**Hand-over after the customer visit: nose landing gear leg**

A builder of small business jets needs a steerable nose landing gear leg with its shock absorber. The wheel, retraction brace and two hydraulic steering jacks are theirs. They want 40 a year, spares included. This is a premium product: dependability and mass come before price.

**Duty**
- It stands under 8 kN.
- It must stop 815 kg sinking at 3.05 m/s, with lift equal to weight, at no more than 22.5 kN at the wheel. Nothing may yield at that load.
- Wheel travel is at least 150 mm.
- It steers at least 40° each way against 400 Nm.
- After lift-off the wheel must straighten itself within 1°.
- Ground crew free the wheel for towing without tools.
- 28 V signals report "leg extended" and "wheel straight".
- It works from -55 to +70 °C in rain, slush and grit.
- Dry mass is at most 40 kg.

**Fits** (down from the trunnion axis, sideways from the wheel's mid-plane)
- Trunnion brackets: 25 mm bores, inner faces 212 mm to the left and 158 mm to the right, seen from ahead.
- Axle, unloaded: 860 mm down, within 10 mm.
- Wheel: two 35 mm taper roller bearings; tyre 450 × 110 mm, 300 N/mm, with 15 mm clear all round.
- Brace: 25 mm pin, 82 mm down and 151 mm ahead of the steering axis.
- Uplock hook: closes on a 24 mm round, 423 mm down and 128 mm ahead.
- Jacks: 10 mm fixings at both ends.
- Tow bar: grips two 42 mm necks, 198 mm between centres.

Our shop mills, turns, grinds, hones, bends sheet, welds, heat-treats, plates and paints. Outside we have forges, foundries, moulders and the usual aircraft catalogue suppliers.

---

**What the landing demands**

1. **Energy sets the kind of spring.** The landing brings ½ × 815 × 3.05² = 3.8 kJ. At 22.5 kN the tyre gives 75 mm and takes 0.84 kJ, which leaves 2.95 kJ for the leg. A plain spring that reaches 22.5 kN over 171 mm stores only 1.9 kJ. The load must rise early and stay up, so I use an oil and gas strut.

**Getting 171 mm of wheel travel from a short strut**

2. **A trailing arm, not a telescopic leg.** A telescopic leg needs at least 150 mm of stroke, a sliding tube that takes side and drag loads in bending, and torque links for steering. An arm hinged 528 mm down and 97 mm ahead of the steering axis takes side load and steering torque at its wide knee. With 384 mm from knee to axle, a 64 mm stroke gives 171 mm of wheel travel. The unloaded axle hangs 858 mm down.

3. **The price is force.** At full stroke the axle is 350 mm behind the knee and the connecting link acts 113 mm from it. The link then carries 22.5 × 350 / 113 = 70 kN. It tilts up to 8° inside the hollow end of the sliding tube.

4. **The strut is the steering column.** A separate strut beside the column would need its own pivots and have to follow the steering. Instead the cylinder is a steel sleeve with a 70 mm journal, shrunk into the lower housing. It turns in two bronze bushes in the main fitting. The wheel load acts up to 253 mm behind the axis, so the sleeve bends with 22.5 × 0.253 = 5.7 kNm. Over 211 mm between bush centres that is 27 kN on each bush, or 12 MPa.

**Oil, gas and a wheel that straightens itself**

5. **Gas.** The sliding tube is 50 mm across. At 4.5 MPa the gas pushes it out with 4.5 × 1,963 = 8.8 kN. At 20 °C the wheel carries its static 8 kN at about 48 mm of stroke, which leaves 16 mm for bumps.

6. **Damping.** A pin tapering from 5.7 to 5.2 mm runs through a 6 mm orifice, so the gap closes from 7 to 3 mm² as the strut shortens. The orifice's land is only 0.5 mm long, to limit the effect of cold, thick oil. A piston ring stops oil from bypassing it. A loose rebound ring slows the return.

7. **Centring by cams in the strut.** Springs on the steering would fight the jacks all the time. Two slanted cams, one held to the top housing and one turning with the tube, meet only near full extension. They rise 24 mm in a quarter turn, so the gas turns the wheel with 8.8 kN × 15.3 mm = 135 Nm, less friction. Full lock needs about 12 mm of stroke to part them.

8. **A plug that stands still.** The fixed cam hangs from a plug keyed to the top housing while the sleeve turns round it. At 330 bar the oil pushes the plug with 33 × 2,827 = 93 kN, and 410 bar below the orifice head adds (41 − 33) × 1,385 = 11 kN. A 30 × 52 × 16 roller thrust bearing rated 134 kN static carries both.

**Steering that one hand can disconnect**

9. **Crank and single link.** Jacks pinned straight to the turning housing would both have to come off for towing. Here they drive a crank behind the barrel, and one curved link reaches round to a post on the housing. A 16 mm towing pin, held by a ball lock pin, frees the wheel. At 400 Nm the link pulls 6.3 kN straight ahead and 11.1 kN at the worse lock, where its lever shrinks to 36 mm. Pads on the crank stop the steering at 46°.

**Materials and processes for 40 a year**

10. **Forged aluminium for the big shapes.** Main fitting, lower housing, arm and crank are die forgings. Like all the aluminium here, they are 7075-T73, and the yield sums must still be redone for its lower strength. A billet for the main fitting would be about 366 × 318 × 282 mm and weigh 92 kg. Forging asks for one parting plane, 3° of draft, round corners and stock on machined seats. The stronger T6 temper is sensitive to stress corrosion. The parts are also painted, and bushes go in wet with sealant.

11. **Milled aluminium for the rest.** Top housing, curved link, jack forks and boxes come from plate or bar, with inside corners that a cutter can leave. The knee spacer is turned.

12. **Steel where pins and pressure work.** Most pieces in 42CrMo4 are turned; hinge pins, axle, sleeve and sliding tube are also ground. Hinge pins and axle are hardened and chromed. The sliding tube has 0.05 mm of polished chrome. The connecting link is hardened to 40 HRC. A flat on the link pin's head lies against the arm, so that the pin stands still and the link turns on its liner. Sleeve and nuts are zinc plated.

13. **Bronze and sheet.** Gland, moving cam and greased bushes are turned phosphor bronze. The shim ring, harness plate and stowage bracket are stainless sheet.

**Bought parts**
- PTFE-lined bushes, O-rings, backup rings, scraper and piston ring
- thrust bearing, charging valve, two M12 proximity switches and a connector
- dowels, lock pin, grease nipples and standard fasteners

**Order of assembly**
1. Pin the connecting link to the base plug and slide both into the tube. Screw in the metering pin from above.
2. Fit the rebound ring, the support with its orifice head, and the tube head. Dowel the tube head, then dowel on the top plug and add the thrust bearing.
3. Shrink the sleeve, with its shim ring, into the lower housing. Insert the strut's inside, then gland, retainer and eight M6 bolts. Add switch, boxes, uplock roller, post and bracket.
4. Bush the main fitting. Fit fork shaft, forks, crank and curved link.
5. Pass the sleeve up through the fitting. Set 0.4 mm of end play with the cap nut and lock it. Fit towing pin, top housing, valve, centre switch and trunnion pins.
6. Fit the arm with its axle, then knee pin, tow spools and link pin. Lock everything, grease, fill and charge.

**Check against the brief**

| Target | Verdict |
|---|---|
| 815 kg at 3.05 m/s within 22.5 kN | Missed narrowly in heat, by estimate: 21.9 kN at 20 °C, but 22.7 kN at +70 °C. To be tested. |
| The same at -55 °C | Missed by estimate: it holds only up to 2.6 m/s. For this and the heat, the strut needs a longer stroke and a reshaped metering pin, to be worked out and drop-tested; they cost mass and room above the wheel. In frost the strut now needs a 52 bar charge. With the summer charge left in, the hardest landing reaches the stop. This endangers those aboard, so the longer strut must do with one charge all year, and its gas must still straighten the wheel when cold. |
| No yield at 22.5 kN | Missed until the sums, reckoned with T6, are redone for T73. By estimate the steel would yield at the edge of a grease gallery in the link and of a grease hole in the link pin, and even T6 at the rim of a pocket in the arm on the hub's side. So the link's eyes have solid-walled bushes with a woven PTFE liner, which need no grease, and the arm is left solid there, for about 0.3 kg. Still to be checked: that the bushes stand 70,000 / (20 × 18) = 194 MPa while turning, and more with the longer strut, and that they keep the pins' fit close enough for a straight wheel. |
| 8 kN static | Met at 20 °C, at about 48 mm of stroke. Only just met at -55 °C: on the summer charge the gas carries 8.7 kN by estimate, and only with the strut shut, so hardly any stroke is left for bumps. The longer strut must cure this too. |
| Travel 150 mm | Met, 171 mm. |
| Steering 40° | Met, 46°. |
| 400 Nm | To be tested. |
| Straight within 1° | Missed once tolerances count: play adds up to 1.0°, and 1.3° at worst. The link's pins, with 0.05 mm of play as drawn and up to about 0.08 mm as made, and the top plug's key need closer fits, to be worked out for 1° at worst. |
| Towing without tools | Met; two pins pull out by hand. |
| 28 V signals | To be tested. "Straight" is coarse, about 10° each way. The buyer must still say how crooked a wheel may enter the bay; a closer limit needs a narrower notch in the sleeve and a finer switch. |
| Rain, slush and grit | To be tested. |
| 40 kg | To be weighed; 36.1 kg by estimate as drawn. The longer strut and any metal added for T73 must share the 3.9 kg left. |
| Trunnion brackets | Met; boss faces at 210 and 156 mm. The leg brings both pins, but not their 8 mm cross bolts. |
| Axle height | Met, 858 mm. |
| Tyre clearance 15 mm | Met, 22 mm at the arm's hub. |
| Wheel bearings, brace, hook, tow bar | Met; built to the given sizes. |
| Jacks | Met in size, with 10 mm holes for both. The leg carries the bolts and pin of one jack only; the other needs its own. |
| Price | Not costed. |

**Trade-offs**
- The metering pin suits 815 kg, so a 500 kg landing at 3.05 m/s is harsher than it could be, about 19 kN.
- Once freed for towing, the wheel has no steering stop. The aircraft's placard must limit the angle. This one stays open until the buyer sets that angle, which their cable to the turning housing must allow.

The model below doesn't have the longer strut with its metering pin, or the closer fits, yet. These, the yield sums for T73 and the check of the link's bushes each hold up its release.

design.py (build123d, millimetres) builds the pieces and their assembly, and ends with product, the parts list, where each made piece names the folder of its shop programs. Its other words: bodies: what moves as one, the first standing still; joins: how the copies of a body hold; joints: a tree, each at 0 in the pose drawn; holds_by: the pair that keeps a setting, or hand, or load; stops: copies that meet at the end of a range; loops: pins that close a linkage; cables: drawn only; order: each copy with the way it comes from, and how far; show: about six seconds of the product at work; stands: false if it is held, hung or bolted down; mounted: what a wall, door or bench holds; comes_out: pulls right out; tube: a soft hose that may be pinched shut; part_of: the larger machine; yearly: how many are made in a year; spec: the ratings, loads, sizes and flows of such a product. Part 1 of 3:

FILE: design.py
"""Steerable trailing-arm nose landing gear leg.

Leg frame: X runs down the leg from the trunnion axis, Y forward, Z along the trunnions.
"""
from functools import cache
from math import acos, atan2, cos, degrees, dist, radians, sin, tan

from build123d import *


CUT = Mode.SUBTRACT
RUN, SLIDE, BEARING_FIT = 0.05, 0.08, 0.03  # play of pins, of large journals and in bearings
PRESS, SHRINK = 0.06, 0.1  # interference of small and of large seats
CLOSE_IN = 0.12  # more play in the two steering bushes, whose bores close with pressing and in the cold
END_PLAY, EDGE, DRAFT, STOCK = 0.2, 0.5, 3, 3.8
STEER_PLAY = 0.4  # end play of the sleeve, set by the cap nut; at 70 C the aluminium round it takes up 0.23
LINED = {16: 18, 20: 23, 25: 28, 30: 34}  # bore and seat of the PTFE-lined bushes, ISO 3547
PITCH = {3: 0.5, 5: 0.8, 6: 1, 8: 1.25, 10: 1.5, 12: 1.75}
FINE, RELIEF = 1.5, 3  # pitch of the large threads, width of a thread relief
DOWEL, DOWEL_GRIP, SPRING_GRIP, GREASE, BACKUP, WIRE_HOLE = 8, 0.02, 0.08, 3, 1.4, 2
LEAD_IN = 2.5, 0.9  # length and rise of the 20 degree ramps that the seals pass
NIPPLE, NIPPLE_DEPTH = 5, 7  # M5 grease nipples
BOLT, BOLT_HOLE, BOLT_DEPTH, FLANGE = 5, 5.5, 10, 4  # M5 bolts of covers and boxes
BIG_BOLT, BIG_HOLE, BIG_CLEAR, BIG_DEPTH, SPOT_FACE = 10, 10.2, 11, 21, 32  # M10 bolts

# Main fitting; corners are (x, z, radius)
FIT_TOP, FIT_END, BARREL, NECK = 46, 289, 95, 112
WING = [(-2, 212, 4), (43, 212, 36), (185, 58, 12), (185, -44, 12), (56, -158, 45), (-2, -158, 4), (-2, -88, 4),
        (27, -88, 18), (41, -42, 80), (43, 15, 200), (37, 80, 200), (22, 142, 18), (-2, 142, 4)]
WING_POCKET = [(30, 146, 8), (63, 172, 14), (165, 60, 16), (165, -43, 16), (62, -135, 12), (33, -108, 9), (55, -50, 90),
               (60, 15, 200), (52, 80, 200)]
WING_DEPTH, WEB = 54, 10
BOSS_IN, BOSS_L = (141, -87), 69  # the leg stands off centre, to leave the arm its room in the bay
BOSS_SHAPE = [(0, -3, 0), (29, -0.5, 2), (29, 7, 2), (23.5, 12, 5), (23.5, 44, 8), (28, 52, 3), (28, 70.5, 2), (0, 72.8, 0)]
BOSS_SCOOP = [(-40, 8, 9), (26, 8, 9), (44, -10, 9), (69, 24, 9), (42, 53, 20), (-40, 53, 9)]
CROSS_AT, CROSS_HOLE, CROSS_SINK, CROSS_BOSS, CROSS_SPOT, CROSS_FACE = 18, 8, 10, 25, 30, 31
TRUNNION, TRUNNION_L, TRUNNION_HOLE, TRUNNION_GRIP, PULLER = 25, 112, 35, (21, 13), 6
SEAL_AT, SEAL_GROOVE = 7, (28.5, 2.7)  # an O-ring 24 x 2 keeps the pin where it is put until it is bolted
PIVOT, LUGS, LUG_FLOOR = (-80, 0), ((163, 183), (247, 267)), -56.5
BRACE, BRACE_HOLE, BRACE_SLOT, BRACE_FLOOR = (82, 151), 25, 28, 112  # clevis of the retraction brace
GIMBAL, GIMBAL_W, GIMBAL_FLOOR, GIMBAL_FLANGE = (213, 76), 74, 46, (42, 2)  # boss of the jack forks
JOURNAL, SEAT, SEAT_L, BARREL_BORE = 70, 76, 32, 72
BUSH_FLANGE, LOWER_FLANGE = (82, 3), 6
TOP_SEAT, EAR_THREAD = (92, 15), (6, 13)
BARREL_NIPPLE, BARREL_WAY = (110, -58), (4.2, 16)  # station and angle, and the hole to the bore

# Top housing
TOP_D, TOP_END, TOP_CHAMFER, TOP_ROOM, TOP_ROOF = 88, -22, 3, 80, 14
EAR_R, EAR_W, EAR_TOP, EAR_SCREW, EAR_HOLE, EAR_BORE, EAR_SINK = 59, 18, -16, 50, 6.6, 11, 7
REGISTER = BUSH_FLANGE[0] + 0.1, BUSH_FLANGE[1] + END_PLAY
VALVE_SEAT, VALVE_THREAD, VALVE_PITCH, VALVE_DEPTH = TOP_END - 1, 12.7, 1.27, 14  # 1/2-20 UNF charging port; both hexagons of the valve stand free
VALVE_SEAL = (14, 13, 2.4)  # the port's taper for the valve's O-ring, ISO 11926-1
STEM, STEM_FLATS, STEM_LEAD, KEY_SLOT, KEY_END, RAIN_SEAL = 25, 18, 1.3, 27, -3, 6
SENSOR, SENSOR_PITCH, SENSOR_R, SENSOR_WELL = 12, 1, 32, (14, 16)  # M12 x 1 proximity switches
PLATE_SEAT, PLATE_X, PLATE_W, PLATE_BOLTS, PLATE_EYE, SHEET = 42.5, (-37, 22), 22, [(-15, -6), (-15, 6)], (-30, 6), 3

# Lower housing, from its top face; corners are (x, radius or y, radius)
DRUM_TOP, DRUM_L = FIT_END + LOWER_FLANGE, 145
DRUM = [(-6, 0, 0), (-6, 57, 0), (30, 57, 25), (48, 62, 25), (100, 62, 14), (114, 73, 10), (156, 73, 10), (180, 40, 0), (180, 0, 0)]
KNEE, KNEE_R = (528, 97), 27
BEAM = [(12, 15, 9), (12, 84, 14), (150, 106, 150), (205, 124, 60), (260, 124, 25), (260, 70, 25), (150, 68, 9), (150, 15, 9)]
BEAM_HEIGHT = [(0, 37, 0), (110, 46, 100), (180, 46, 25), (197, 59, 15), (280, 59, 0)]
BEAM_FACE, KNEE_W, KNEE_GAP, KNEE_SLOT = 64, 114, 64, 201
POST, POST_LUG, POST_FLOORS, BRACKET_BOLTS = (52, 59), (33, 42), (46, 74), [(42, 81), (62, 81)]
POST_THREAD, POST_STUD, POST_ROOT, POST_SEAT = 20, 20, 31, 35  # the lug stays thick round the post's thread
KNEE_NIPPLE = (120, 45)  # y and z
TIE_EYE, TIE_HOLE = (117, 20, 83), 6
BOX_X, BOX_SEAT, BOX_PAD_END, BOX_SIZE, BOX_WALL = 61, -68, 113, (72, 44, 27), 3
BOX_FLANGE, BOX_BOLTS, SPARE_HOLES = (54, 72), [(x, z) for x in (62, 90) for z in (-29, 29)], [(106, -29), (106, 29)]
PORT_SEAT, PORT_SPOT, SWITCH_WELL = 36, 20, (28, 38)  # port of the extension switch
BLOCK_Y, BLOCK_SEAT, BLOCK_SIZE, BLOCK_BOLTS, WIRE_WAY = -36, -66, (32, 36, 36), 22, (-46, 6)
SOCKET, SOCKET_PITCH, SOCKET_AT, SOCKET_WALL = 16, 18.3, 19, 7  # MIL-DTL-26482 shell size 10
ROLLER, ROLLER_D, ROLLER_W, ROLLER_EARS, ROLLER_SLEEVE, HOOK_ROOM = (128, 128), 24, 22, 44, 14, 14  # uplock roller

# Trailing arm, from the knee: u toward the axle, v aft; corners are (u, z, radius)
ARM_L, CLEVIS, CLEVIS_W, CLEVIS_FLOOR, SLOT_FLOOR = 384, (103, 48), 42, 33, 26
ARM = [(-45, 83, 11), (55, 83, 10), (163, 169, 75), (345, 143, 60), (395, 141, 11), (395, 76, 11), (365, 76, 11), (325, 97, 60),
       (126, 125, 60), (128, -40, 14), (90, -45, 20), (50, -83, 14), (-45, -83, 11), (-45, -57, 11), (32, -57, 9), (32, 57, 9), (-45, 57, 11)]
ARM_DEPTH = [(-60, KNEE_R, 0), (10, KNEE_R, 200), (70, 32, 200), (200, 32, 600), (410, 19, 0)]
ARM_POCKETS = [[(46, -12, 9), (46, -58, 9), (74, -38, 12), (68, -12, 9)]]  # none toward the hub, where its rim would yield
ARM_WEB, FORK_OUT, KNEE_FLANGE = 14, 162, (46, 2)
FORK_IN = KNEE_W + 2 * KNEE_FLANGE[1] + END_PLAY
HUB_Z, HUB_SPOT, HUB_BOLT, HUB_FACE = (77, 149), 70, 114, 33
HUB_SHAPE = [(0, 72, 0), (32.5, 75, 2), (32.5, 86, 3), (25, 96, 12), (25, 131, 12), (32.5, 140, 3), (32.5, 151, 2), (0, 154, 0)]
BOND, BOND_SPOT = (63, -30, 17), 12  # seat of the bonding lead
TOOLING, TOOLING_HOLES = 6, [(48, 6), (56, -32)]  # holes for the clamps of the mill
AXLE, AXLE_BORE, AXLE_FLANGE, AXLE_END, AXLE_THREAD, AXLE_NUT = 35, 20, (38, 7), -41, 28, 18  # for 35 mm taper roller bearings
AXLE_L, AXLE_LOCK, LOCK_AT, CASTLE = HUB_Z[1] - AXLE_END, 4, 14, 5
LOCK_ANGLES, WHEEL_WASHER = (90, 135), 2  # the nut locks at each eighth of a turn, with the wheel's washer under it
KNEE_PIN, KNEE_BUSH, SPIGOT = 25, 32, (20, 11)
SPOOL, SPOOL_RIM, SPOOL_L, SPOOL_BASE, SPOOL_FLOOR, SPOOL_CUP = 42, (52, 4), 29, 7, 18, 24

# Strut, by stations at full extension
# Upright and shut, it is filled with oil to 170 mm under the valve's seat (205 ccm); extended, it then holds 150 ccm of nitrogen at 45 bar.
# The gas alone carries 8 kN at 48 mm of stroke, and 15.8 kN when shut (8.7 kN at -55 C).
TUBE, TUBE_BORE, BORE, STROKE = 50, 42, 60, 64
TUBE_COAT = 0.05  # the tube is ground under size by its hard chrome
LAND, LAND_GAP, LAND_GROOVE = 58, 2, (-7, 12)  # a thick land displaces idle oil; the switch sees its groove in the first 5 mm of stroke
WRIST, TUBE_END, ROD_L, ROD_W, ROD_EYES, ROD_ROUND = 472, 529, 120, 16, (19, 20), 5
ROD_NECKS = 12, 100  # the wrist's eye is thick and its neck long, to spread the load
PIN, PIN_THREAD, PIN_THREAD_L, EYE_BUSH, EYE_W = 20, 14, 15, 24, 18
PIN_WASHER, PIN_NUT, SPLIT_PIN, SPLIT_AT = (28, 15, 2.5), (21, 7, 19, 4), 3.2, 11.2  # castle nuts DIN 979
PLUG_UP, PLUG_DOWN, PLUG_SLOT = 36, 16, 20.5  # from the wrist pin
PLUG_DOWEL_L, PLUG_DOWEL_R, PLUG_DOWEL_DEPTH, PLUG_DOWEL_HOLE = 12, 14.5, 6.5, 8.1
BULKHEAD, NEEDLE_FLANGE, NEEDLE_SHANK, NEEDLE_THREAD = 12, (22, 6), 16, 12
NEEDLE, NEEDLE_L, NEEDLE_NOSE = (5.7, 5.2), 75, (3, 8)
ORIFICE, ORIFICE_L, ORIFICE_MOUTH = 6, 8, 13.5  # two cones leave a land of 0.5, so that cold oil hardly stiffens the strut
PISTON_RING, PISTON_GROOVE, RING_GAP = (39, 2.5), (26, 2.6, 38.6), 1  # the ring on the orifice head makes all oil pass the metering pin
CAM_RISE, CAM_TIP, CAM_SLOT = 24, 11, 9  # rise of a quarter turn, height of the crests, slot through the valleys
CAM_FOOT, CAM_SPIGOT, CAM_PINS, HEAD_PINS, HEAD_L = 33, 22, (-11, 17), (45, 135, 225, 315), 16
CAM_PIN_L, HEAD_DOWEL_L, SUPPORT_PIN_L = 14, 16, 55  # the dowels pass no oil, and are so long that the bores shut them in
PULL_THREAD = 5, 8  # blind thread by which the head dowels are drawn at overhaul
PORTS, PORT_D, PORT_R, RING, RING_NECK = 6, 2.5, 27.2, (56, 2), (48, 4)
SUPPORT, SUPPORT_BORE, SUPPORT_END, OIL_HOLES, OIL_HOLE = 25, 13, 24, (26, 108), 8
SLEEVE_TOP, SLEEVE_THREAD, SLEEVE_BORE, SLEEVE_WALL, NOTCH = 16, 68, 59, 12, (14, 5)  # the centre switch finds the notch in its rim
SLEEVE_RAMP, WALL_ROOT = (3, 20, 10), 3  # start, angle and root radius of the rise from journal to seat; radius under the wall
PORT_ROOM = 61.5, 340  # from this station on the bore is wider, so that the plug's seal passes the port untouched
NUT_D, NUT_L, NUT_LOCK, NUT_HOLES, NUT_SCREW, LOCK_SEAT = 78, 20, 6, 12, (5, 6), (5.2, 32)
THRUST, RACE, RACE_SEAT = (30, 52, 16), (32, 4.25), 3  # cylindrical roller thrust bearing 81206, its housing washer centred in the sleeve
PISTON_L, PLUG_SOCKET, PLUG_SEAL, FILL, GAS_ROOM = 32, 22, 9, 6, (16, 185)
SHIM, SLEEVE_HEAD, RETAINER, RETAINER_BOLTS, RETAINER_R = (124, 3), (90, 16), (88, 5), 8, 38
RETAINER_THREAD, RETAINER_CLEAR = (6, 9), 6.6  # M6 bolts hold the gland against the strut's pressure
GLAND, GLAND_L, SCRAPER, GLAND_SEALS = 64, 34, (58, 5), (7, 18)
NEEDLE_SEAT = WRIST - PLUG_UP - BULKHEAD
CAM = NEEDLE_SEAT - NEEDLE_FLANGE[1] - STROKE - CAM_FOOT
TUBE_TOP = CAM - CAM_SPIGOT
SLEEVE_END = DRUM_TOP + DRUM_L + SHIM[1] + SLEEVE_HEAD[1]
SLEEVE_L, SLEEVE_NOSE, SLEEVE_SHOULDER = SLEEVE_END - SLEEVE_TOP, FIT_TOP - 2.5 - SLEEVE_TOP, DRUM_TOP + 1 - SLEEVE_TOP
BOX_STATION, GLAND_TOP = DRUM_TOP + BOX_X, SLEEVE_END - GLAND_L
PLUG_END = TUBE_TOP - HEAD_L - STROKE - 2
PISTON_TOP, SUPPORT_TOP, NUT_TOP = PLUG_END - PISTON_L, PLUG_END - PLUG_SOCKET, FIT_TOP - BUSH_FLANGE[1] - STEER_PLAY - NUT_L
THRUST_TOP = PISTON_TOP - THRUST[2]
SUPPORT_L = CAM + CAM_FOOT - ORIFICE_L - SUPPORT_TOP
SUPPORT_PINS = [(PLUG_SOCKET / 2, 0), *((CAM + CAM_PINS[1] - SUPPORT_TOP, angle) for angle in HEAD_PINS[:2])]

# Steering, for 400 Nm about the leg; spans on the crank count from the first lug's face
CRANK_HUB, CRANK_ARM, CRANK_BOSS, LUG_GAP = 46, 70, 30, LUGS[1][0] - LUGS[0][1]
CRANK_FLANGE = 30, 1.5
CRANK_BLEND, CRANK_TIP = 10, 18  # radius at the root of the boss, half width of the arm under it
HUB_END = CRANK_FLANGE[1] + END_PLAY / 2
LOWER_ARM, UPPER_ARM, EAR_SPAN, BOSS_SPAN = (17, 44), (32, 58), (32, 40), (49, 91)
JACK_AT, EAR_AT, JACK_PIN, JACK_SLOT, JACK_SPOT = (-76, 12), (75, 30), 10, (15, 46), 21
JACK_GRIP, JACK_WAYS = LOWER_ARM[1] - LOWER_ARM[0], (2.5, 2)  # grease ways of the jack pin
STOP_PADS = (20.5, 1.3)  # the backs of the two arms, which meet the barrel at full lock
LINK_L, LINK_X, LINK_T, LINK_DEPTH, LINK_RISE, LINK_ROUND = 134, 279, 22, 26, 36.5, 3
LINK_PIN, LINK_EYE, LINK_BUSH, LINK_BUSH_L, PIN_FILLET = 16, 30, 20, 15, 2
CLIP_WELL, CLIP_GROOVE = (24.5, 5), (15.2, 1.1)  # ring DIN 471, sunk so that the towed leg swivels clear of it
TOW_EYE, TOW_STEP, TOW_FLOAT, KNOB = 12, 32, 1, (24, 7)  # the eye is thinned, so that the pin comes out under the forks at any angle
POST_D, POST_COLLAR, POST_SLOT, POST_GAP, POST_SOCKET, TOW_LOCK, TOW_LOCK_AT = 25, (34, 5), (8, 2.5), 0.5, 16, 5, 11
POST_L = DRUM_TOP + POST_LUG[0] - LINK_X - LINK_T - POST_GAP
TAIL, TAIL_ANGLE, TAIL_NIPPLE = 86, 255, 70
GALLERY, GALLERY_THREAD = (6.8, TAIL - LINK_BUSH / 2 + 2), (8, 11)  # grease way to the crank pin
COLLAR, CRANK_THREAD, CRANK_THREAD_L = LINK_X - LUGS[0][1] - BOSS_SPAN[1], 16, 20
PIVOT_HEAD, PIN_HEAD, JACK_HEAD, JACK_THREAD = (40, 7), (33.6, 3), (17, 2.5), 9  # a flat of the link pin's head meets the clevis floor and keeps the pin from turning
FORK = [(22, 0, 0), (22, 11, 6.5), (41, 31, 8), (41, 62, 0), (32, 62, 0), (32, 34, 7), (15, 16, 6.5)]
FORK_T, FORK_EYE, FORK_FOOT, FORK_SEAT = 24, 49, (40, 8), GIMBAL_W / 2 + GIMBAL_FLANGE[1] + END_PLAY / 2
FORK_SHAFT, FORK_SINK, FORK_BOLT, FORK_WASHER = 30, 3, (12, 23), (24, 13, 2.5)  # each bolt draws its fork on the shaft with 60 kN
BRACKET_W, BRACKET_EDGE, BRACKET_FOOT, BRACKET_SLANT, BRACKET_LEAN, BRACKET_LIP = 32, 7, 19, 22, 15, 19
BRACKET_NOTCH, LANYARD_EYE = (POST[1] - BRACKET_BOLTS[0][1] + BRACKET_EDGE, 0), (4, 6)  # the notch goes round the post's collar
STEER = 46

LIE = Location((0, 0, 161.8), (5, 6.2, 0))


def meet(a, ra, b, rb):
    """The point ra from a and rb from b, left of the line from a to b."""
    d = dist(a, b)
    return polar(ra, heading(a, b) + degrees(acos((ra**2 + d**2 - rb**2) / (2 * ra * d))), a)


def polar(r, angle, centre=(0, 0)):
    return centre[0] + r * cos(radians(angle)), centre[1] + r * sin(radians(angle))


def heading(a, b):
    return degrees(atan2(b[1] - a[1], b[0] - a[0]))


def outline(corners):
    """A face through corners (x, y, radius)."""
    with BuildSketch() as s:
        Polygon(*[c[:2] for c in corners], align=None)
        for x, y, r in corners:
            if r:
                fillet(s.vertices().sort_by_distance((x, y, 0))[0], r)
    return s.face() if s.face().normal_at().Z > 0 else -s.face()


def both_sides(half):
    """Corners above the X axis, and their mirror image."""
    return half + [(x, -y, r) for x, y, r in reversed(half)]


def creases(part, outside=False):
    """The sharp edges of a part, or only its outside ones."""
    sides, sharp = {}, ShapeList()
    for face in part.faces():
        for edge in face.edges():
            sides.setdefault(edge, []).append(face)
    for edge, faces in sides.items():
        a, b = faces[0].normal_at(edge @ 0.5), faces[-1].normal_at(edge @ 0.5)
        if a.get_angle(b) > 12 and not (outside and part.is_inside(edge @ 0.5 + (a - b) * 0.05)):
            sharp.append(edge)
    return sharp


def round_nooks(s, r):
    """Rounds the sharp inside corners of a sketch, as a cutter leaves them."""
    inside = lambda v: sum(s.face().is_inside(polar(0.5, a, (v.X, v.Y))) for a in range(1, 360, 4))
    fillet([v for v in s.vertices() if inside(v) > 47], r)


def steps(z, *sizes, mode=Mode.ADD):
    """Round steps (diameter, length) along Z, from z on."""
    for d, length in sizes:
        with Locations((0, 0, z + length / 2)):
            Cylinder(d / 2, abs(length), mode=mode)
        z += length


def hollow(z, *sizes):
    steps(z, *sizes, mode=CUT)


def ease(p, size=EDGE):
    """Chamfers the rims of a turned piece, wherever the step is wide enough."""
    rims = creases(p.part)
    chamfer([e for e in creases(p.part, outside=True) if all(e == o or e.distance_to(o) > 1.1 * size for o in rims)], size)


def groove(z, width, d, other):
    """A square groove between two diameters, from z on."""
    ring = Face(Wire.make_circle(max(d, other) / 2), [Wire.make_circle(min(d, other) / 2)])
    extrude(Pos(Z=z) * ring, width, dir=(0, 0, 1), mode=CUT)


def cone(z, d, other, length):
    """Cuts a cone between two diameters, from z on."""
    with Locations(at((0, 0, z + length / 2), (0, 0, length))):
        Cone(d / 2, other / 2, abs(length), mode=CUT)


def lead_in(z, d, way):
    """The ramp at the mouth of a bore that runs this way from z."""
    cone(z, d + 2 * LEAD_IN[1], d, way * LEAD_IN[0])


def rim(p, d, z):
    return [e for e in p.edges().filter_by(GeomType.CIRCLE) if abs(2 * e.radius - d) + abs(e.arc_center.Z - z) < 0.001]


def relief(z, d, pitch, width=RELIEF):
    groove(z, width, round(d - 1.5 * pitch, 1), d + 1)


def seal_size(cord):
    """Depth and width of the groove for an O-ring."""
    return round(0.81 * cord, 1), round(1.36 * cord, 1)


def seal_groove(z, d, cord, inside=False, backup=0):
    """The groove of an O-ring at z; backup is the side, 1 or -1, on which a backup ring lies."""
    depth, width = seal_size(cord)
    way = 1 if inside else -1
    groove(z - width / 2 + min(backup, 0) * BACKUP, width + abs(backup) * BACKUP, d + way * 2 * depth, d - way)


def tapped(d, depth, pitch=None):
    """A blind threaded hole down -Z, with its pilot."""
    pitch = pitch or PITCH[d]
    hollow(0, (d, -depth), (tap_drill(d, pitch), -2.5 * pitch))


def tap_drill(d, pitch):
    return round(d - pitch + 0.01, 1)


def remove(*boxes, axis=Axis.Z):
    """Cuts away boxes: two x, two y and two z, and the radius of the edges along one axis, if they have one."""
    for x, y, z, *r in boxes:
        box = Solid.make_box(*(abs(b - a) for a, b in (x, y, z)), Plane((min(x), min(y), min(z))))
        add(box.fillet(r[0], box.edges().filter_by(axis)) if r else box, mode=CUT)


def cheeks(x, y, width, *r):
    """The two boxes that leave a width standing about z = 0."""
    return [(x, y, (side * width / 2, side * (width / 2 + 20)), *r) for side in (-1, 1)]


def flats(width, z):
    return [((-20, 20), (side * width / 2, side * (width / 2 + 18)), z) for side in (-1, 1)]


def at(point, z_dir, x_dir=None):
    return Plane(point, x_dir=x_dir, z_dir=z_dir).location

def blend(p, solid, r, half=None):
    """Adds a solid to a forging and rounds the seam; on a half forging, only on that side of the parting."""
    add(solid)
    fillet([e for e in p.edges(Select.NEW) if not half or (e @ 0.5).dot(Vector(half)) > 0.1], r)


def spun(corners, plane=Plane.XZ, axis=Axis.Z):
    with BuildPart() as p:
        with BuildSketch(plane):
            add(outline(corners))
        revolve(axis=axis)
    return p.part


def roof(x0, x1, plane):
    """The room between two drafted ends; the plane's y is the way the dies open."""
    lean = 150 * tan(radians(DRAFT))
    with BuildPart() as p:
        with BuildSketch(plane):
            Polygon((x0, 0), (x0 + lean, -150), (x1 - lean, -150), (x1, 0), (x1 - lean, 150), (x0 + lean, 150), align=None)
        extrude(amount=150, both=True)
    return p.part

def lug(plane, corners, root, r):
    """A forged lug: its side view on the plane, rising along the plane's y, root thick at the parting."""
    with BuildPart() as p:
        with BuildSketch(plane):
            add(outline(corners))
        extrude(amount=root, both=True)
        height = max(c[1] for c in corners) + 5
        tip = root / 2 - height * tan(radians(DRAFT))
        with BuildSketch(Plane(plane.origin, x_dir=plane.z_dir, z_dir=-plane.x_dir)):
            Polygon((-root / 2, 0), (root / 2, 0), (tip, height), (-tip, height), align=None)
        extrude(amount=300, both=True, mode=Mode.INTERSECT)
        foot = min(c[1] for c in corners)
        fillet([e for e in creases(p.part) if (e @ 0.5 - plane.origin).dot(plane.y_dir) > foot + 1], r)
    return p.part


def pad(plane, corners, height, r, both=False):
    """A forged pad that rises from the parting plane."""
    with BuildPart() as p:
        with BuildSketch(plane):
            add(outline(corners))
        extrude(amount=height, taper=DRAFT)
        if both:
            mirror(about=plane)
        fillet([e for e in creases(p.part) if abs((e @ 0.5 - plane.origin).dot(plane.z_dir)) > 1], r)
    return p.part


def about(width, middle=0):
    return middle - width / 2, middle + width / 2


def box_corners(x, y, r):
    return [(x[0], y[0], r), (x[1], y[0], r), (x[1], y[1], r), (x[0], y[1], r)]


def web_over_barrel(depth, d, r):
    with BuildSketch() as s:
        Rectangle(depth, 520)
        Circle(d / 2)
        fillet([v for v in s.vertices() if abs(v.Y) < d and abs(abs(v.X) - depth / 2) < 0.01], r)
    return s.sketch


BOSSES = [Location((0, 0, BOSS_IN[0])), Location((0, 0, BOSS_IN[1]), (180, 0, 0))]
BARREL_NIPPLE_AT = at((BARREL_NIPPLE[0], *polar(BARREL / 2 + 1, BARREL_NIPPLE[1])), (0, *polar(1, BARREL_NIPPLE[1])))
RETAINER_HOLES = [polar(RETAINER_R, (k + 0.5) * 360 / RETAINER_BOLTS) for k in range(RETAINER_BOLTS)]
KNEE_NIPPLES = [at((KNEE[0] - DRUM_TOP, KNEE_NIPPLE[0], side * KNEE_NIPPLE[1]), (0, 1, 0)) for side in (1, -1)]
BOND_AT = at(BOND, (0, -1, 0))
GALLERY_AT = Rot(Z=TAIL_ANGLE) * at((TAIL, 0, LINK_T / 2), (1, 0, 0))
TAIL_NIPPLE_AT = Rot(Z=TAIL_ANGLE) * at((TAIL_NIPPLE, -LINK_DEPTH / 2, LINK_T / 2), (0, -1, 0))
SOCKET_FACE = at((0, -BLOCK_SIZE[1] / 2, SOCKET_AT), (0, -1, 0), (1, 0, 0))

# Milled faces, slots and cavities
LUG_FACES = [(x, (LUG_FLOOR, -105), (-45, 45)) for a, b in LUGS for x in ((a - 20, a), (b, b + 20))]
EAR_SEAT = (FIT_TOP - TOP_SEAT[1], FIT_TOP), about(2 * EAR_R + 24), about(2 * EAR_W), 10.5
BRACE_GAP = (36, 160), (BRACE_FLOOR, 180), about(BRACE_SLOT)
GIMBAL_FACES = cheeks(about(86, GIMBAL[0]), (GIMBAL_FLOOR, 105), GIMBAL_W)
DRUM_END = (DRUM_L, DRUM_L + 10), (-80, BEAM_FACE), (-80, 80)
KNEE_ROOM = (KNEE_SLOT, 272), (66, 126), about(KNEE_GAP), 8.5
KNEE_FACES = cheeks((178, 272), (66, 126), KNEE_W)
NIPPLE_FLATS = [(about(44, KNEE[0] - DRUM_TOP), (KNEE_NIPPLE[0], 126), about(44, side * KNEE_NIPPLE[1]), 8.5) for side in (1, -1)]
ROLLER_GAP = about(70, ROLLER[0]), (ROLLER[1] - ROLLER_D / 2 - HOOK_ROOM, 144), about(ROLLER_W + 2 * END_PLAY), 8.5
POST_FACES = [((POST_LUG[0] - 12, POST_LUG[0]), (32, 84), (POST_FLOORS[0], 92), 5.5), ((POST_LUG[1], POST_LUG[1] + 18), (24, 84), (POST_FLOORS[1], 92), 5.5)]
BOX_PAD = (12, BOX_PAD_END), (BOX_SEAT, -74), (-50, 50)
BLOCK_PAD = (18, 104), (-68, -2), (BLOCK_SEAT, -70)
FORK_ROOM = (-42, 34), (-31, 31), about(FORK_IN), 10.5
FORK_FACES = cheeks((-40, 45), (-31, 31), FORK_OUT, 8.5)
ROD_ROOM = (CLEVIS[0] - 32, CLEVIS[0] + 45), (-SLOT_FLOOR, -71), about(EYE_W + END_PLAY), 8.5
CLEVIS_FACES = cheeks(about(76, CLEVIS[0]), (-CLEVIS_FLOOR, -71), CLEVIS_W)
HUB_FACES = [(about(56, ARM_L), (side * HUB_FACE, side * (HUB_FACE + 20)), (HUB_BOLT - 22, HUB_BOLT + 22)) for side in (-1, 1)]
JACK_ROOM = (-JACK_SLOT[1], -100), (-3, 27), about(JACK_SLOT[0], sum(LOWER_ARM) / 2), 7
KEY_ROOM = about(KEY_SLOT), about(STEM_FLATS), (TOP_END, KEY_END), 4.5
PLATE_FLAT = (-22, 22), (PLATE_SEAT, TOP_D / 2 + 1), (TOP_END - 6, PLATE_X[1] + 1)
LINK_ROOM = (-30, 30), about(EYE_W + END_PLAY), (-PLUG_SLOT, PLUG_DOWN)
CASTLE_SLOTS = [(about(x), about(y), (LOCK_AT - CASTLE / 2 - WHEEL_WASHER, AXLE_NUT)) for x, y in ((44, CASTLE), (CASTLE, 44))]
BOX_ROOM = about(BOX_SIZE[0] - 2 * BOX_WALL), about(BOX_SIZE[1] - 2 * BOX_WALL), (0, BOX_SIZE[2] - BOX_WALL), 5.5
BLOCK_ROOM = about(BLOCK_SIZE[0] - 2 * BOX_WALL), (SOCKET_WALL - BLOCK_SIZE[1] / 2, BLOCK_SIZE[1] / 2 - BOX_WALL), (0, BLOCK_SIZE[2] - BOX_WALL), 5.5
STEM_KEY = flats(STEM_FLATS - SLIDE, (0, KEY_END - VALVE_SEAT + 2))
KEYWAY = (-LOCK_SEAT[1], -SLEEVE_THREAD / 2 - 1), about(LOCK_SEAT[0]), (-5, NUT_TOP + NUT_LOCK + 5 - SLEEVE_TOP), 2.4
RIM_NOTCH = (SLEEVE_BORE / 2 - 2, SLEEVE_THREAD / 2 + 1), about(NOTCH[0]), (-8, NOTCH[1]), 3.5
COLLAR_FLATS = flats(CRANK_BOSS - 3, (-0.5, COLLAR))
HEAD_FLATS = {head: flats(head[0] - 4, (-head[1], 0.5)) for head in (PIN_HEAD, PIVOT_HEAD)}
POST_SLOTS = [(*plan, (-POST_COLLAR[1] - 0.5, 0.5), 3.3) for side in (-1, 1) for way in (-1, 1)
              for plan in [(about(POST_SLOT[0]), (side * (POST_COLLAR[0] / 2 - POST_SLOT[1]), side * POST_COLLAR[0]))[::way]]]
CAM_VALLEY = about(TUBE_BORE + 10), about(CAM_SLOT), about(CAM_RISE)


@cache
def fitting_forging():
    with BuildPart() as pocket:
        with BuildSketch(Plane.XZ):
            add(outline(WING_POCKET))
        extrude(amount=70, taper=-DRAFT - 1)
        with BuildSketch(Plane.YZ):
            add(web_over_barrel(WEB, BARREL + 1, 14))
        extrude(amount=200, mode=CUT)
        fillet([e for e in creases(pocket.part) if (e @ 0.5).Y > -60], 9)
    with BuildPart() as scoop:
        with BuildSketch(Plane.XZ.offset(22.5)):
            add(outline(BOSS_SCOOP))
        extrude(amount=12)
        fillet(scoop.faces().sort_by(Axis.Y)[-1].edges(), 8)
    barrel = spun([(100, 0, 0), (100, BARREL / 2, 0), (262, BARREL / 2, 40), (284, NECK / 2, 5), (300, NECK / 2, 0), (300, 0, 0)], Plane.XY, Axis.X)
    stud = pad(Plane.XZ, [(*polar(CROSS_BOSS * 0.75, a), CROSS_BOSS * 0.52) for a in (45, 135, 225, 315)], CROSS_FACE + 2, 2, both=True)
    with BuildPart() as p:
        with BuildSketch(Plane.XZ):
            add(outline(WING))
        extrude(amount=60, taper=DRAFT)
        mirror(about=Plane.XZ)
        with BuildSketch(Plane.YZ):
            add(web_over_barrel(WING_DEPTH, NECK, 110))
        extrude(amount=200, both=True, mode=Mode.INTERSECT)
        add([pocket.part, pocket.part.mirror(Plane.XZ)], mode=CUT)
        fillet(creases(p.part), 2.5)
        blend(p, barrel.intersect(roof(0, FIT_END + STOCK, Plane.XY)), 4)
        with Locations(*BOSSES):
            add([scoop.part, scoop.part.mirror(Plane.XZ)], mode=CUT)
            add(spun(BOSS_SHAPE))
            add(stud.moved(Pos(Z=CROSS_AT)))
        for a, b in reversed(LUGS):
            side = Plane(((a + b) / 2, 0, 0), x_dir=(0, 0, 1), z_dir=(1, 0, 0))
            blend(p, lug(side, [(-34, 10, 0), (34, 10, 0), (24, 104, 22), (-24, 104, 22)], 33, 4), 4)
        blend(p, lug(Plane.XY, [(179, 1, 0), (247, 1, 0), (241, 103, 26), (185, 103, 26)], 92, 4), 3)
        blend(p, lug(Plane.XY, [(47, 10, 0), (182, 10, 0), (172, 66, 40), (110, 178, 27), (55, 178, 27)], 70, 5), 4)
        add(pad(Plane.XZ, box_corners((FIT_TOP - 5, 74), (-12, 12), 6), EAR_R, 3))
    return p.part


def make_main_fitting():
    with BuildPart() as p:
        add(fitting_forging())
        remove(*LUG_FACES, BRACE_GAP, *GIMBAL_FACES)
        remove(EAR_SEAT, axis=Axis.X)
        with Locations(Plane.YZ):
            seat = SEAT, SEAT_L + 1
            hollow(FIT_TOP - TOP_SEAT[1], TOP_SEAT, seat, (BARREL_BORE, FIT_END - FIT_TOP - 2 * seat[1]), seat, (NECK + 10, 10))
        with Locations([at((FIT_TOP, y, 0), (-1, 0, 0)) for y in (-EAR_SCREW, EAR_SCREW)]):
            tapped(*EAR_THREAD)
        for boss in BOSSES:
            with Locations(boss):
                hollow(-5, (TRUNNION, BOSS_L + 5), (140, 10))
                hollow(SEAL_AT - SEAL_GROOVE[1] / 2, SEAL_GROOVE)
                with Locations(Plane.XZ.shift_origin((0, 0, CROSS_AT))):
                    hollow(-CROSS_FACE - 5, (CROSS_SPOT, 5), (CROSS_HOLE, 2 * CROSS_FACE), (CROSS_SPOT, 5))
        with Locations(at((0, *PIVOT), (1, 0, 0))):
            hollow(LUGS[0][0], (LINED[PIN], LUGS[1][1] - LUGS[0][0]))
        for centre, d in ((BRACE, BRACE_HOLE), (GIMBAL, LINED[FORK_SHAFT])):
            with Locations(centre):
                hollow(-GIMBAL_W / 2, (d, GIMBAL_W))
        with Locations(BARREL_NIPPLE_AT):
            tapped(NIPPLE, NIPPLE_DEPTH)
            hollow(-BARREL_WAY[1], BARREL_WAY)
    return p.part


@cache
def housing_forging():
    with BuildPart() as beam:
        with BuildSketch():
            add(outline(BEAM))
        extrude(amount=62, taper=DRAFT)
        mirror(about=Plane.XY)
        with BuildSketch(Plane.XZ):
            add(outline(both_sides(BEAM_HEIGHT)))
        extrude(amount=150, both=True, mode=Mode.INTERSECT)
        fillet(creases(beam.part), 5)
        split(bisect_by=Plane.XY)
    with BuildPart() as p:
        add(spun(DRUM, Plane.XY, Axis.X))
        split(bisect_by=Plane.XY)
        blend(p, beam.part, 6, half=(0, 0, 1))
        extrude(outline(box_corners((DRUM_L + 5.5, 200), (-90, BEAM_FACE + 2), 4)), 80, taper=-DRAFT, mode=CUT)
        extrude(outline(box_corners((-20, -STOCK), (-90, 90), 4)), 80, taper=-DRAFT, mode=CUT)
        blend(p, pad(Plane.XY, box_corners((48, 114), (BOX_SEAT - 3, -20), 9), 39, 3), 3, half=(0, 0, 1))
        mirror(about=Plane.XY)
        add(pad(Plane.XY, box_corners((21, 60), (BOX_SEAT - 2.5, -30), 6), BOX_SIZE[1] / 2 + 1, 3, both=True))
        blend(p, pad(Plane.XY.rotated((180, 0, 0)), box_corners((BOX_X - 35, BOX_X + 35), (10, 60), 14), 2 - BLOCK_SEAT, 3), 2, half=(0, 0, -1))
        blend(p, lug(Plane.YZ.offset(POST_LUG[1]), [(26, 10, 0), (75, 10, 0), (70, 90, 10), (34, 90, 10)], POST_ROOT, 3), 3)
        x, y, z = TIE_EYE
        blend(p, lug(Plane.YZ.offset(x), [(y - 17, 40, 0), (y + 17, 40, 0), (y + 9, z + 9, 8), (y - 9, z + 9, 8)], 17, 2), 2)
        x, y = ROLLER
        blend(p, pad(Plane.XY, [(x - 32, 90, 6), (x + 32, 90, 6), (x + 12, y + 14, 13), (x - 12, y + 14, 13)], ROLLER_EARS / 2 + 2, 3, both=True), 4)
    return p.part


def make_lower_housing():
    with BuildPart() as p:
        add(housing_forging())
        remove(DRUM_END, *POST_FACES, BOX_PAD, BLOCK_PAD)
        remove(KNEE_ROOM, *KNEE_FACES, *NIPPLE_FLATS, ROLLER_GAP, axis=Axis.Y)
        with Locations(Plane.YZ):
            hollow(-10, (140, 10), (SEAT, DRUM_L))
        with Locations((KNEE[0] - DRUM_TOP, KNEE[1])):
            hollow(-KNEE_W / 2, (KNEE_BUSH, KNEE_W))
        with Locations(ROLLER):
            hollow(-ROLLER_EARS / 2 - 5, (SPOT_FACE, 5), (BIG_HOLE, ROLLER_EARS), (SPOT_FACE, 5))
        with Locations(KNEE_NIPPLES):
            hollow(0, (NIPPLE, -BOLT_DEPTH))
        with Locations(at((POST_LUG[0], *POST), (1, 0, 0))):
            hollow(0, (POST_SEAT, -POST_LUG[0]))
        for centre, d in [(POST, POST_THREAD), *((b, BOLT_HOLE) for b in BRACKET_BOLTS)]:
            with Locations(at((0, *centre), (1, 0, 0))):
                hollow(POST_LUG[0], (d, POST_STUD + 4))
        with Locations(at(TIE_EYE, (1, 0, 0))):
            hollow(-6, (TIE_HOLE, 12))
        with Locations(Plane.XZ.offset(-BOX_SEAT)):
            with Locations((BOX_X, 0)):
                hollow(-SWITCH_WELL[1], SWITCH_WELL)
            with Locations(*BOX_BOLTS, *SPARE_HOLES):
                tapped(BOLT, BOLT_DEPTH)
        with Locations((BOX_X, WIRE_WAY[0])):
            hollow(0, (WIRE_WAY[1], BLOCK_SEAT))
        with Locations([at((BOX_X + x, BLOCK_Y, BLOCK_SEAT), (0, 0, -1)) for x in (-BLOCK_BOLTS, BLOCK_BOLTS)]):
            tapped(BOLT, BOLT_DEPTH)
    return p.part


@cache
def arm_forging():
    """The arm lies along X, and its aft face looks toward -Y."""
    pockets = []
    for corners in ARM_POCKETS:
        with BuildPart() as pocket:
            with BuildSketch(Plane.XZ.offset(ARM_WEB / 2)):
                add(outline(corners))
            extrude(amount=40, taper=-DRAFT - 1)
            fillet(pocket.faces().sort_by(Axis.Y)[-1].edges(), 8)
        pockets += [pocket.part, pocket.part.mirror(Plane.XZ)]
    u, v = CLEVIS
    with BuildPart() as p:
        with BuildSketch(Plane.XZ):
            add(outline(ARM))
        extrude(amount=36, taper=DRAFT)
        mirror(about=Plane.XZ)
        with BuildSketch():
            add(outline(both_sides(ARM_DEPTH)))
        extrude(amount=200, both=True, mode=Mode.INTERSECT)
        fillet(creases(p.part), 8)
        with BuildSketch():
            Rectangle(60, 80, align=(Align.MAX, Align.CENTER))
            Circle(KNEE_R + 0.2, mode=CUT)
        extrude(amount=100, both=True, mode=CUT)
        add(pockets, mode=CUT)
        fillet(p.edges(Select.NEW), 3)
        blend(p, spun(HUB_SHAPE).moved(Pos(ARM_L, 0)), 3)
        blend(p, pad(Plane.XZ.shift_origin((ARM_L, 0, HUB_BOLT)), [(*polar(20, a), 14) for a in (45, 135, 225, 315)], HUB_FACE + 2, 2, both=True), 3)
        blend(p, lug(Plane.XY.rotated((180, 0, 0)), [(u - 27, 5, 0), (u + 23, 5, 0), (u + 20, v + 21, 19), (u - 21, v + 21, 19)], CLEVIS_W + 9, 3), 4)
    return p.part


def make_trailing_arm():
    u, v = CLEVIS
    with BuildPart() as p:
        add(arm_forging())
        remove(FORK_ROOM, *FORK_FACES, ROD_ROOM, *CLEVIS_FACES, *HUB_FACES, axis=Axis.Y)
        hollow(-FORK_OUT / 2, (LINED[KNEE_PIN], FORK_OUT))
        with Locations((u, -v)):
            hollow(-CLEVIS_W / 2, (LINED[PIN], CLEVIS_W))
        with Locations(BOND_AT):
            hollow(0, (BOND_SPOT, 5))
            tapped(BOLT, BOLT_DEPTH + 3)
        with Locations((ARM_L, 0)):
            hollow(HUB_Z[0] - 8, (HUB_SPOT, 8), (AXLE, HUB_Z[1] - HUB_Z[0]), (HUB_SPOT, 8))
        for centre, d in [((ARM_L, HUB_BOLT), BIG_HOLE), *((hole, TOOLING) for hole in TOOLING_HOLES)]:
            with Locations(Plane.XZ), Locations(centre):
                hollow(-HUB_FACE, (d, 2 * HUB_FACE))
    return p.part

def bush(outside, bore, length, flange=None):
    """A bush; a flange (diameter, thickness) lies below z = 0. The small bronze ones are reamed through again once pressed in."""
    with BuildPart() as p:
        steps(0, (outside + (SHRINK if outside == SEAT else PRESS), length))
        if flange:
            steps(-flange[1], flange)
        hollow(-10, (bore, length + 10))
        ease(p)
    return p.part


def washer(outside, bore, thickness):
    with BuildPart() as p:
        steps(0, (outside, thickness))
        hollow(0, (bore, thickness))
    return p.part

def cross_hole(z, d, length, start=None, angle=0):
    """A hole square to Z: right through a width, or outward from the radius start."""
    with Locations(at((0, 0, z), (*polar(1, angle), 0))):
        hollow(-length / 2 if start is None else start, (d, length))


def make_upper_bush():
    return bush(SEAT, JOURNAL + CLOSE_IN, SEAT_L, BUSH_FLANGE)


def make_lower_bush():
    return bush(SEAT, JOURNAL + CLOSE_IN, SEAT_L, (NECK, LOWER_FLANGE))


def make_knee_bush():
    with BuildPart() as p:
        add(bush(KNEE_BUSH, KNEE_PIN, (KNEE_W - KNEE_GAP) / 2 - 1, KNEE_FLANGE))
        cross_hole(KNEE_W / 2 - KNEE_NIPPLE[1], GREASE, KNEE_BUSH, start=0)
    return p.part


def make_link_bush():
    with BuildPart() as p:
        add(bush(LINK_BUSH, LINK_PIN, LINK_BUSH_L))
        cross_hole(LINK_T / 2 - PIN_FILLET, GREASE, LINK_BUSH, start=0)
    return p.part


def make_shim_ring():
    """It spreads the load of the sleeve's head on the housing."""
    return washer(SHIM[0], SEAT + 1, SHIM[1])


def make_rebound_ring():
    return washer(RING[0], RING_NECK[0] + 0.3, RING[1])  # leaves a crescent of each port open, as the bleed


def make_trunnion_pin():
    with BuildPart() as p:
        steps(0, TRUNNION_GRIP, (TRUNNION - BEARING_FIT, TRUNNION_L - TRUNNION_GRIP[1]))
        hollow(0, (TRUNNION / 2, TRUNNION_L))
        ease(p, 1)
        cross_hole(TRUNNION_HOLE, CROSS_HOLE, TRUNNION)
        with Locations([at((side * TRUNNION / 2, 0, TRUNNION_HOLE), (-side, 0, 0)) for side in (-1, 1)]):
            cone(0, CROSS_SINK, CROSS_HOLE, (CROSS_SINK - CROSS_HOLE) / 2)
        cross_hole(TRUNNION_GRIP[1] / 2, PULLER, TRUNNION)
    return p.part


def make_top_housing():
    """Z is the leg's X, and X the leg's Y."""
    with BuildPart() as p:
        steps(TOP_END, (TOP_D, FIT_TOP - TOP_END))
        chamfer(p.edges().sort_by(Axis.Z)[0], TOP_CHAMFER)
        with BuildSketch(Plane.XY.offset(EAR_TOP)) as ears:
            RectangleRounded(2 * EAR_R, EAR_W, 2)
            Circle(TOP_D / 2)
            round_nooks(ears, 8.5)
        extrude(amount=FIT_TOP - EAR_TOP)
        hollow(FIT_TOP - REGISTER[1], REGISTER)
        hollow(TOP_ROOF, (TOP_ROOM, FIT_TOP - TOP_ROOF))
        hollow(KEY_END, (STEM + END_PLAY, TOP_ROOF - KEY_END))
        cone(TOP_ROOF, STEM + END_PLAY + 2 * STEM_LEAD * tan(radians(30)), STEM + END_PLAY, -STEM_LEAD)
        remove(KEY_ROOM, PLATE_FLAT)
        with Locations((-EAR_SCREW, 0), (EAR_SCREW, 0)):
            hollow(EAR_TOP, (EAR_BORE, EAR_SINK), (EAR_HOLE, FIT_TOP - EAR_TOP))
        with Locations((SENSOR_R, 0)):
            hollow(TOP_END, SENSOR_WELL, (SENSOR, TOP_ROOF - TOP_END))
        with Locations([at((y, PLATE_SEAT, x), (0, 1, 0)) for x, y in PLATE_BOLTS]):
            tapped(BOLT, BOLT_DEPTH + 2)
    return p.part


def make_harness_plate():
    with BuildPart() as p:
        with BuildSketch():
            add(outline(box_corners(PLATE_X, (-PLATE_W / 2 - 1, PLATE_W / 2 + 1), 4)))
            with Locations(*PLATE_BOLTS):
                Circle(BOLT_HOLE / 2, mode=CUT)
            with Locations((PLATE_EYE[0], 0)):
                Circle(PLATE_EYE[1] / 2, mode=CUT)
        extrude(amount=SHEET)
    return p.part


def make_sleeve():
    """The strut's cylinder; it turns with the wheel. A wall across it takes the thrust of the plug. Its port looks along -X."""
    nose, length, r, shoulder = SLEEVE_NOSE, SLEEVE_L, (JOURNAL - SLIDE) / 2, SLEEVE_SHOULDER
    foot = r, shoulder + SLEEVE_RAMP[0]
    crest = polar(12, 90 - SLEEVE_RAMP[1], foot)
    with BuildPart() as p:
        steps(0, (SLEEVE_THREAD, nose), (2 * r, shoulder - nose), (SEAT + SHRINK, length - shoulder - SLEEVE_HEAD[1]), SLEEVE_HEAD)
        hollow(length, (GLAND, -GLAND_L), (PORT_ROOM[0], PORT_ROOM[1] - GLAND_TOP), (BORE, THRUST_TOP + RACE_SEAT - PORT_ROOM[1]),
               (THRUST[1] + RUN, -RACE_SEAT))
        hollow(0, (SLEEVE_BORE, THRUST_TOP - SLEEVE_WALL - SLEEVE_TOP))
        fillet(rim(p, BORE, THRUST_TOP + RACE_SEAT - SLEEVE_TOP), WALL_ROOT)
        ease(p, 0.8)
        add(spun([(r, shoulder, 0), (*foot, SLEEVE_RAMP[2]), (*crest, 0), (crest[0], shoulder, 0)]), mode=CUT)
        hollow(0, (THRUST[0], length))
        lead_in(length, GLAND, -1)
        cone(PORT_ROOM[1] - SLEEVE_TOP, PORT_ROOM[0], BORE, -LEAD_IN[0])
        relief(nose - RELIEF, SLEEVE_THREAD, FINE)
        with Locations(at((-PORT_SEAT, 0, BOX_STATION - SLEEVE_TOP), (-1, 0, 0))):
            hollow(5, (PORT_SPOT, -5), (SENSOR, -10))
        remove(KEYWAY, RIM_NOTCH, axis=Axis.X)
        with Locations((0, 0, length)), Locations(*RETAINER_HOLES):
            tapped(*RETAINER_THREAD)
    return p.part


def make_cap_nut():
    """It is run down and backed off to the end play; the lock screw takes the hole that then lies over the keyway, the spanner any other."""
    with BuildPart() as p:
        add(washer(NUT_D, SLEEVE_THREAD, NUT_L))
        ease(p)
        for k in range(NUT_HOLES // 2):
            cross_hole(NUT_LOCK, NUT_SCREW[0], NUT_D, angle=k * 360 / NUT_HOLES)
    return p.part


def make_top_plug():
    """The gas gathers in its hollow stem, so that oil wets its seal at each landing and bump."""
    length, piston, pilot = PLUG_END - VALVE_SEAT, PISTON_TOP - VALVE_SEAT, THRUST[2] - 1
    with BuildPart() as p:
        steps(0, (STEM, piston - pilot), (THRUST[0] - BEARING_FIT, pilot), (BORE - SLIDE, PISTON_L))
        hollow(length, (SUPPORT_END, -PLUG_SOCKET))
        ease(p)
        hollow(length, (GAS_ROOM[0], -GAS_ROOM[1]), (FILL, -length))
        seal_groove(piston + PLUG_SEAL, BORE, 3.5, backup=-1)
        seal_groove(RAIN_SEAL - VALVE_SEAT, STEM, 2)
        remove(*STEM_KEY)
        with Locations(Rot(X=180)):
            tapped(VALVE_THREAD, VALVE_DEPTH, VALVE_PITCH)
        cone(0, *VALVE_SEAL)
        cross_hole(length - PLUG_SOCKET / 2, DOWEL - DOWEL_GRIP, BORE)
    return p.part


def make_orifice_support():
    with BuildPart() as p:
        end = (SUPPORT_END - RUN, CAM_FOOT + 4)
        steps(0, end, (SUPPORT, SUPPORT_L - 2 * end[1]), end)
        hollow(0, (SUPPORT_BORE, SUPPORT_L))
        ease(p, 0.3)
        for z, angle in SUPPORT_PINS:
            cross_hole(z, DOWEL, SUPPORT, angle=angle)
        for z in OIL_HOLES:
            cross_hole(z, OIL_HOLE, SUPPORT)
    return p.part


def cam_valleys():
    """What is cut from a cam that looks along Z: two valleys on X, with helical flanks."""
    with BuildPart() as p:
        with BuildLine() as path:
            Helix(4 * CAM_RISE, CAM_RISE, TUBE_BORE / 2, (0, 0, -CAM_RISE / 2))
        with BuildSketch(Plane.XZ), Locations((TUBE_BORE / 2, -CAM_RISE / 2)):
            Rectangle(TUBE_BORE - SUPPORT + 5, CAM_RISE + 2, align=(Align.CENTER, Align.MIN))
        sweep(path=path.line, is_frenet=True)
        mirror(about=Plane.XZ)
        mirror(about=Plane.YZ)
    return [Box(*(b - a for a, b in CAM_VALLEY), mode=Mode.PRIVATE), p.part]


def make_orifice_head():
    """The fixed centring cam; z = 0 is halfway up its flanks."""
    with BuildPart() as p:
        steps(-CAM_TIP, (TUBE_BORE - SLIDE, CAM_TIP + CAM_FOOT))
        hollow(CAM_FOOT, (ORIFICE, -ORIFICE_L), (SUPPORT_END, -CAM_FOOT - CAM_RISE))
        ease(p)
        groove(*PISTON_GROOVE, TUBE_BORE + 1)
        add(cam_valleys(), rotation=(180, 0, 90), mode=CUT)
        for z, way in ((CAM_FOOT, -1), (CAM_FOOT - ORIFICE_L, 1)):
            cone(z, ORIFICE_MOUTH, ORIFICE, way * (ORIFICE_MOUTH - ORIFICE) / 2)
        for angle in HEAD_PINS[:2]:
            cross_hole(CAM_PINS[1], DOWEL - DOWEL_GRIP, TUBE_BORE, angle=angle)
    return p.part


def make_tube_head():
    """The upper bearing and the moving cam; z = 0 is halfway up its flanks."""
    with BuildPart() as p:
        steps(-CAM_SPIGOT - HEAD_L, (BORE - SLIDE, HEAD_L), (TUBE_BORE - RUN, CAM_SPIGOT + CAM_TIP))
        hollow(-CAM_SPIGOT - HEAD_L, (SUPPORT + 1, 60))
        ease(p)
        add(cam_valleys(), mode=CUT)
        with PolarLocations(PORT_R, PORTS):
            hollow(-CAM_SPIGOT, (PORT_D, -HEAD_L))
        for angle in HEAD_PINS[:2]:
            cross_hole(CAM_PINS[0], DOWEL - DOWEL_GRIP, TUBE_BORE, angle=angle)
    return p.part


def make_sliding_tube():
    length, floor, land, d = TUBE_END - TUBE_TOP, NEEDLE_SEAT - TUBE_TOP, GLAND_TOP - LAND_GAP - TUBE_TOP, TUBE - SLIDE - 2 * TUBE_COAT
    with BuildPart() as p:
        steps(0, RING_NECK, (LAND, land - RING_NECK[1]), (d, length - land))
        hollow(0, (TUBE_BORE, floor), (NEEDLE_SHANK, BULKHEAD), (TUBE_BORE, length))
        ease(p)
        add(spun([(d / 2, length - LEAD_IN[0], 0), (d / 2, length, 0), (d / 2 - LEAD_IN[1], length, 0)]), mode=CUT)
        cone(floor, NEEDLE_SHANK + 2, NEEDLE_SHANK, 1)
        groove(BOX_STATION + LAND_GROOVE[0] - TUBE_TOP, LAND_GROOVE[1], TUBE, LAND + 1)
        for angle in HEAD_PINS[:2]:
            cross_hole(CAM_SPIGOT + CAM_PINS[0], DOWEL, LAND, angle=angle)
        with Locations((PLUG_DOWEL_R, 0)):
            hollow(floor + BULKHEAD, (PLUG_DOWEL_HOLE, -PLUG_DOWEL_DEPTH))
    return p.part


def make_metering_pin():
    """Its nose finds the orifice and softens the touch-down; its taper narrows the gap from 7 to 3 square mm."""
    with BuildPart() as p:
        root, tip = -NEEDLE_FLANGE[1], -NEEDLE_FLANGE[1] - NEEDLE_L
        add(spun([(0, root, 0), (NEEDLE[0] / 2, root, 0), (NEEDLE[1] / 2, tip + NEEDLE_NOSE[1], 0), (NEEDLE_NOSE[0] / 2, tip, 0), (0, tip, 0)]))
        steps(root, (NEEDLE_SHANK - RUN, BULKHEAD - 0.5 - root), (NEEDLE_THREAD, 16))
        ease(p)
        hexagon(root, *NEEDLE_FLANGE)
        seal_groove(BULKHEAD / 2, NEEDLE_SHANK, 2, backup=1)
        relief(BULKHEAD - 0.5, NEEDLE_THREAD, PITCH[NEEDLE_THREAD])
    return p.part


def make_base_plug():
    """z = 0 is the wrist pin, which lies along Y."""
    with BuildPart() as p:
        steps(-PLUG_UP, (TUBE_BORE - SLIDE, PLUG_UP + PLUG_DOWN))
        ease(p)
        remove(LINK_ROOM)
        hollow(-PLUG_UP, (NEEDLE_THREAD, PLUG_UP))
        cross_hole(0, PIN, TUBE_BORE, angle=90)
        with Locations((PLUG_DOWEL_R, 0)):
            hollow(-PLUG_UP, (DOWEL - DOWEL_GRIP, PLUG_DOWEL_DEPTH))
    return p.part


def make_wrist_pin():
    with BuildPart() as p:
        steps(-EYE_W, (PIN - RUN, 2 * EYE_W))
        ease(p)
    return p.part


def rod_outline():
    with BuildSketch() as s:
        Rectangle(ROD_L, ROD_W, align=(Align.MIN, Align.CENTER))
        for x, r, neck in zip((0, ROD_L), ROD_EYES, ROD_NECKS):
            with Locations((x, 0)):
                Circle(r)
            round_nooks(s, neck)
    return s.face()


def make_connecting_link():
    with BuildPart() as p:
        extrude(rod_outline(), ROD_W / 2, both=True)
        fillet(creases(p.part), ROD_ROUND)
        with Locations((0, 0), (ROD_L, 0)):
            hollow(-ROD_W / 2, (EYE_BUSH, ROD_W))
    return p.part


def nut_pin(head, grip):
    """A headed pin whose castle nut tightens on its shoulder; the thread runs out in the washer. z = 0 is under the head."""
    with BuildPart() as p:
        steps(-head[1], head, (PIN - RUN, grip + END_PLAY), (PIN_THREAD, PIN_THREAD_L))
        ease(p)
        remove(*HEAD_FLATS[head])
        cross_hole(grip + END_PLAY + SPLIT_AT, SPLIT_PIN, PIN_THREAD)
    return p.part
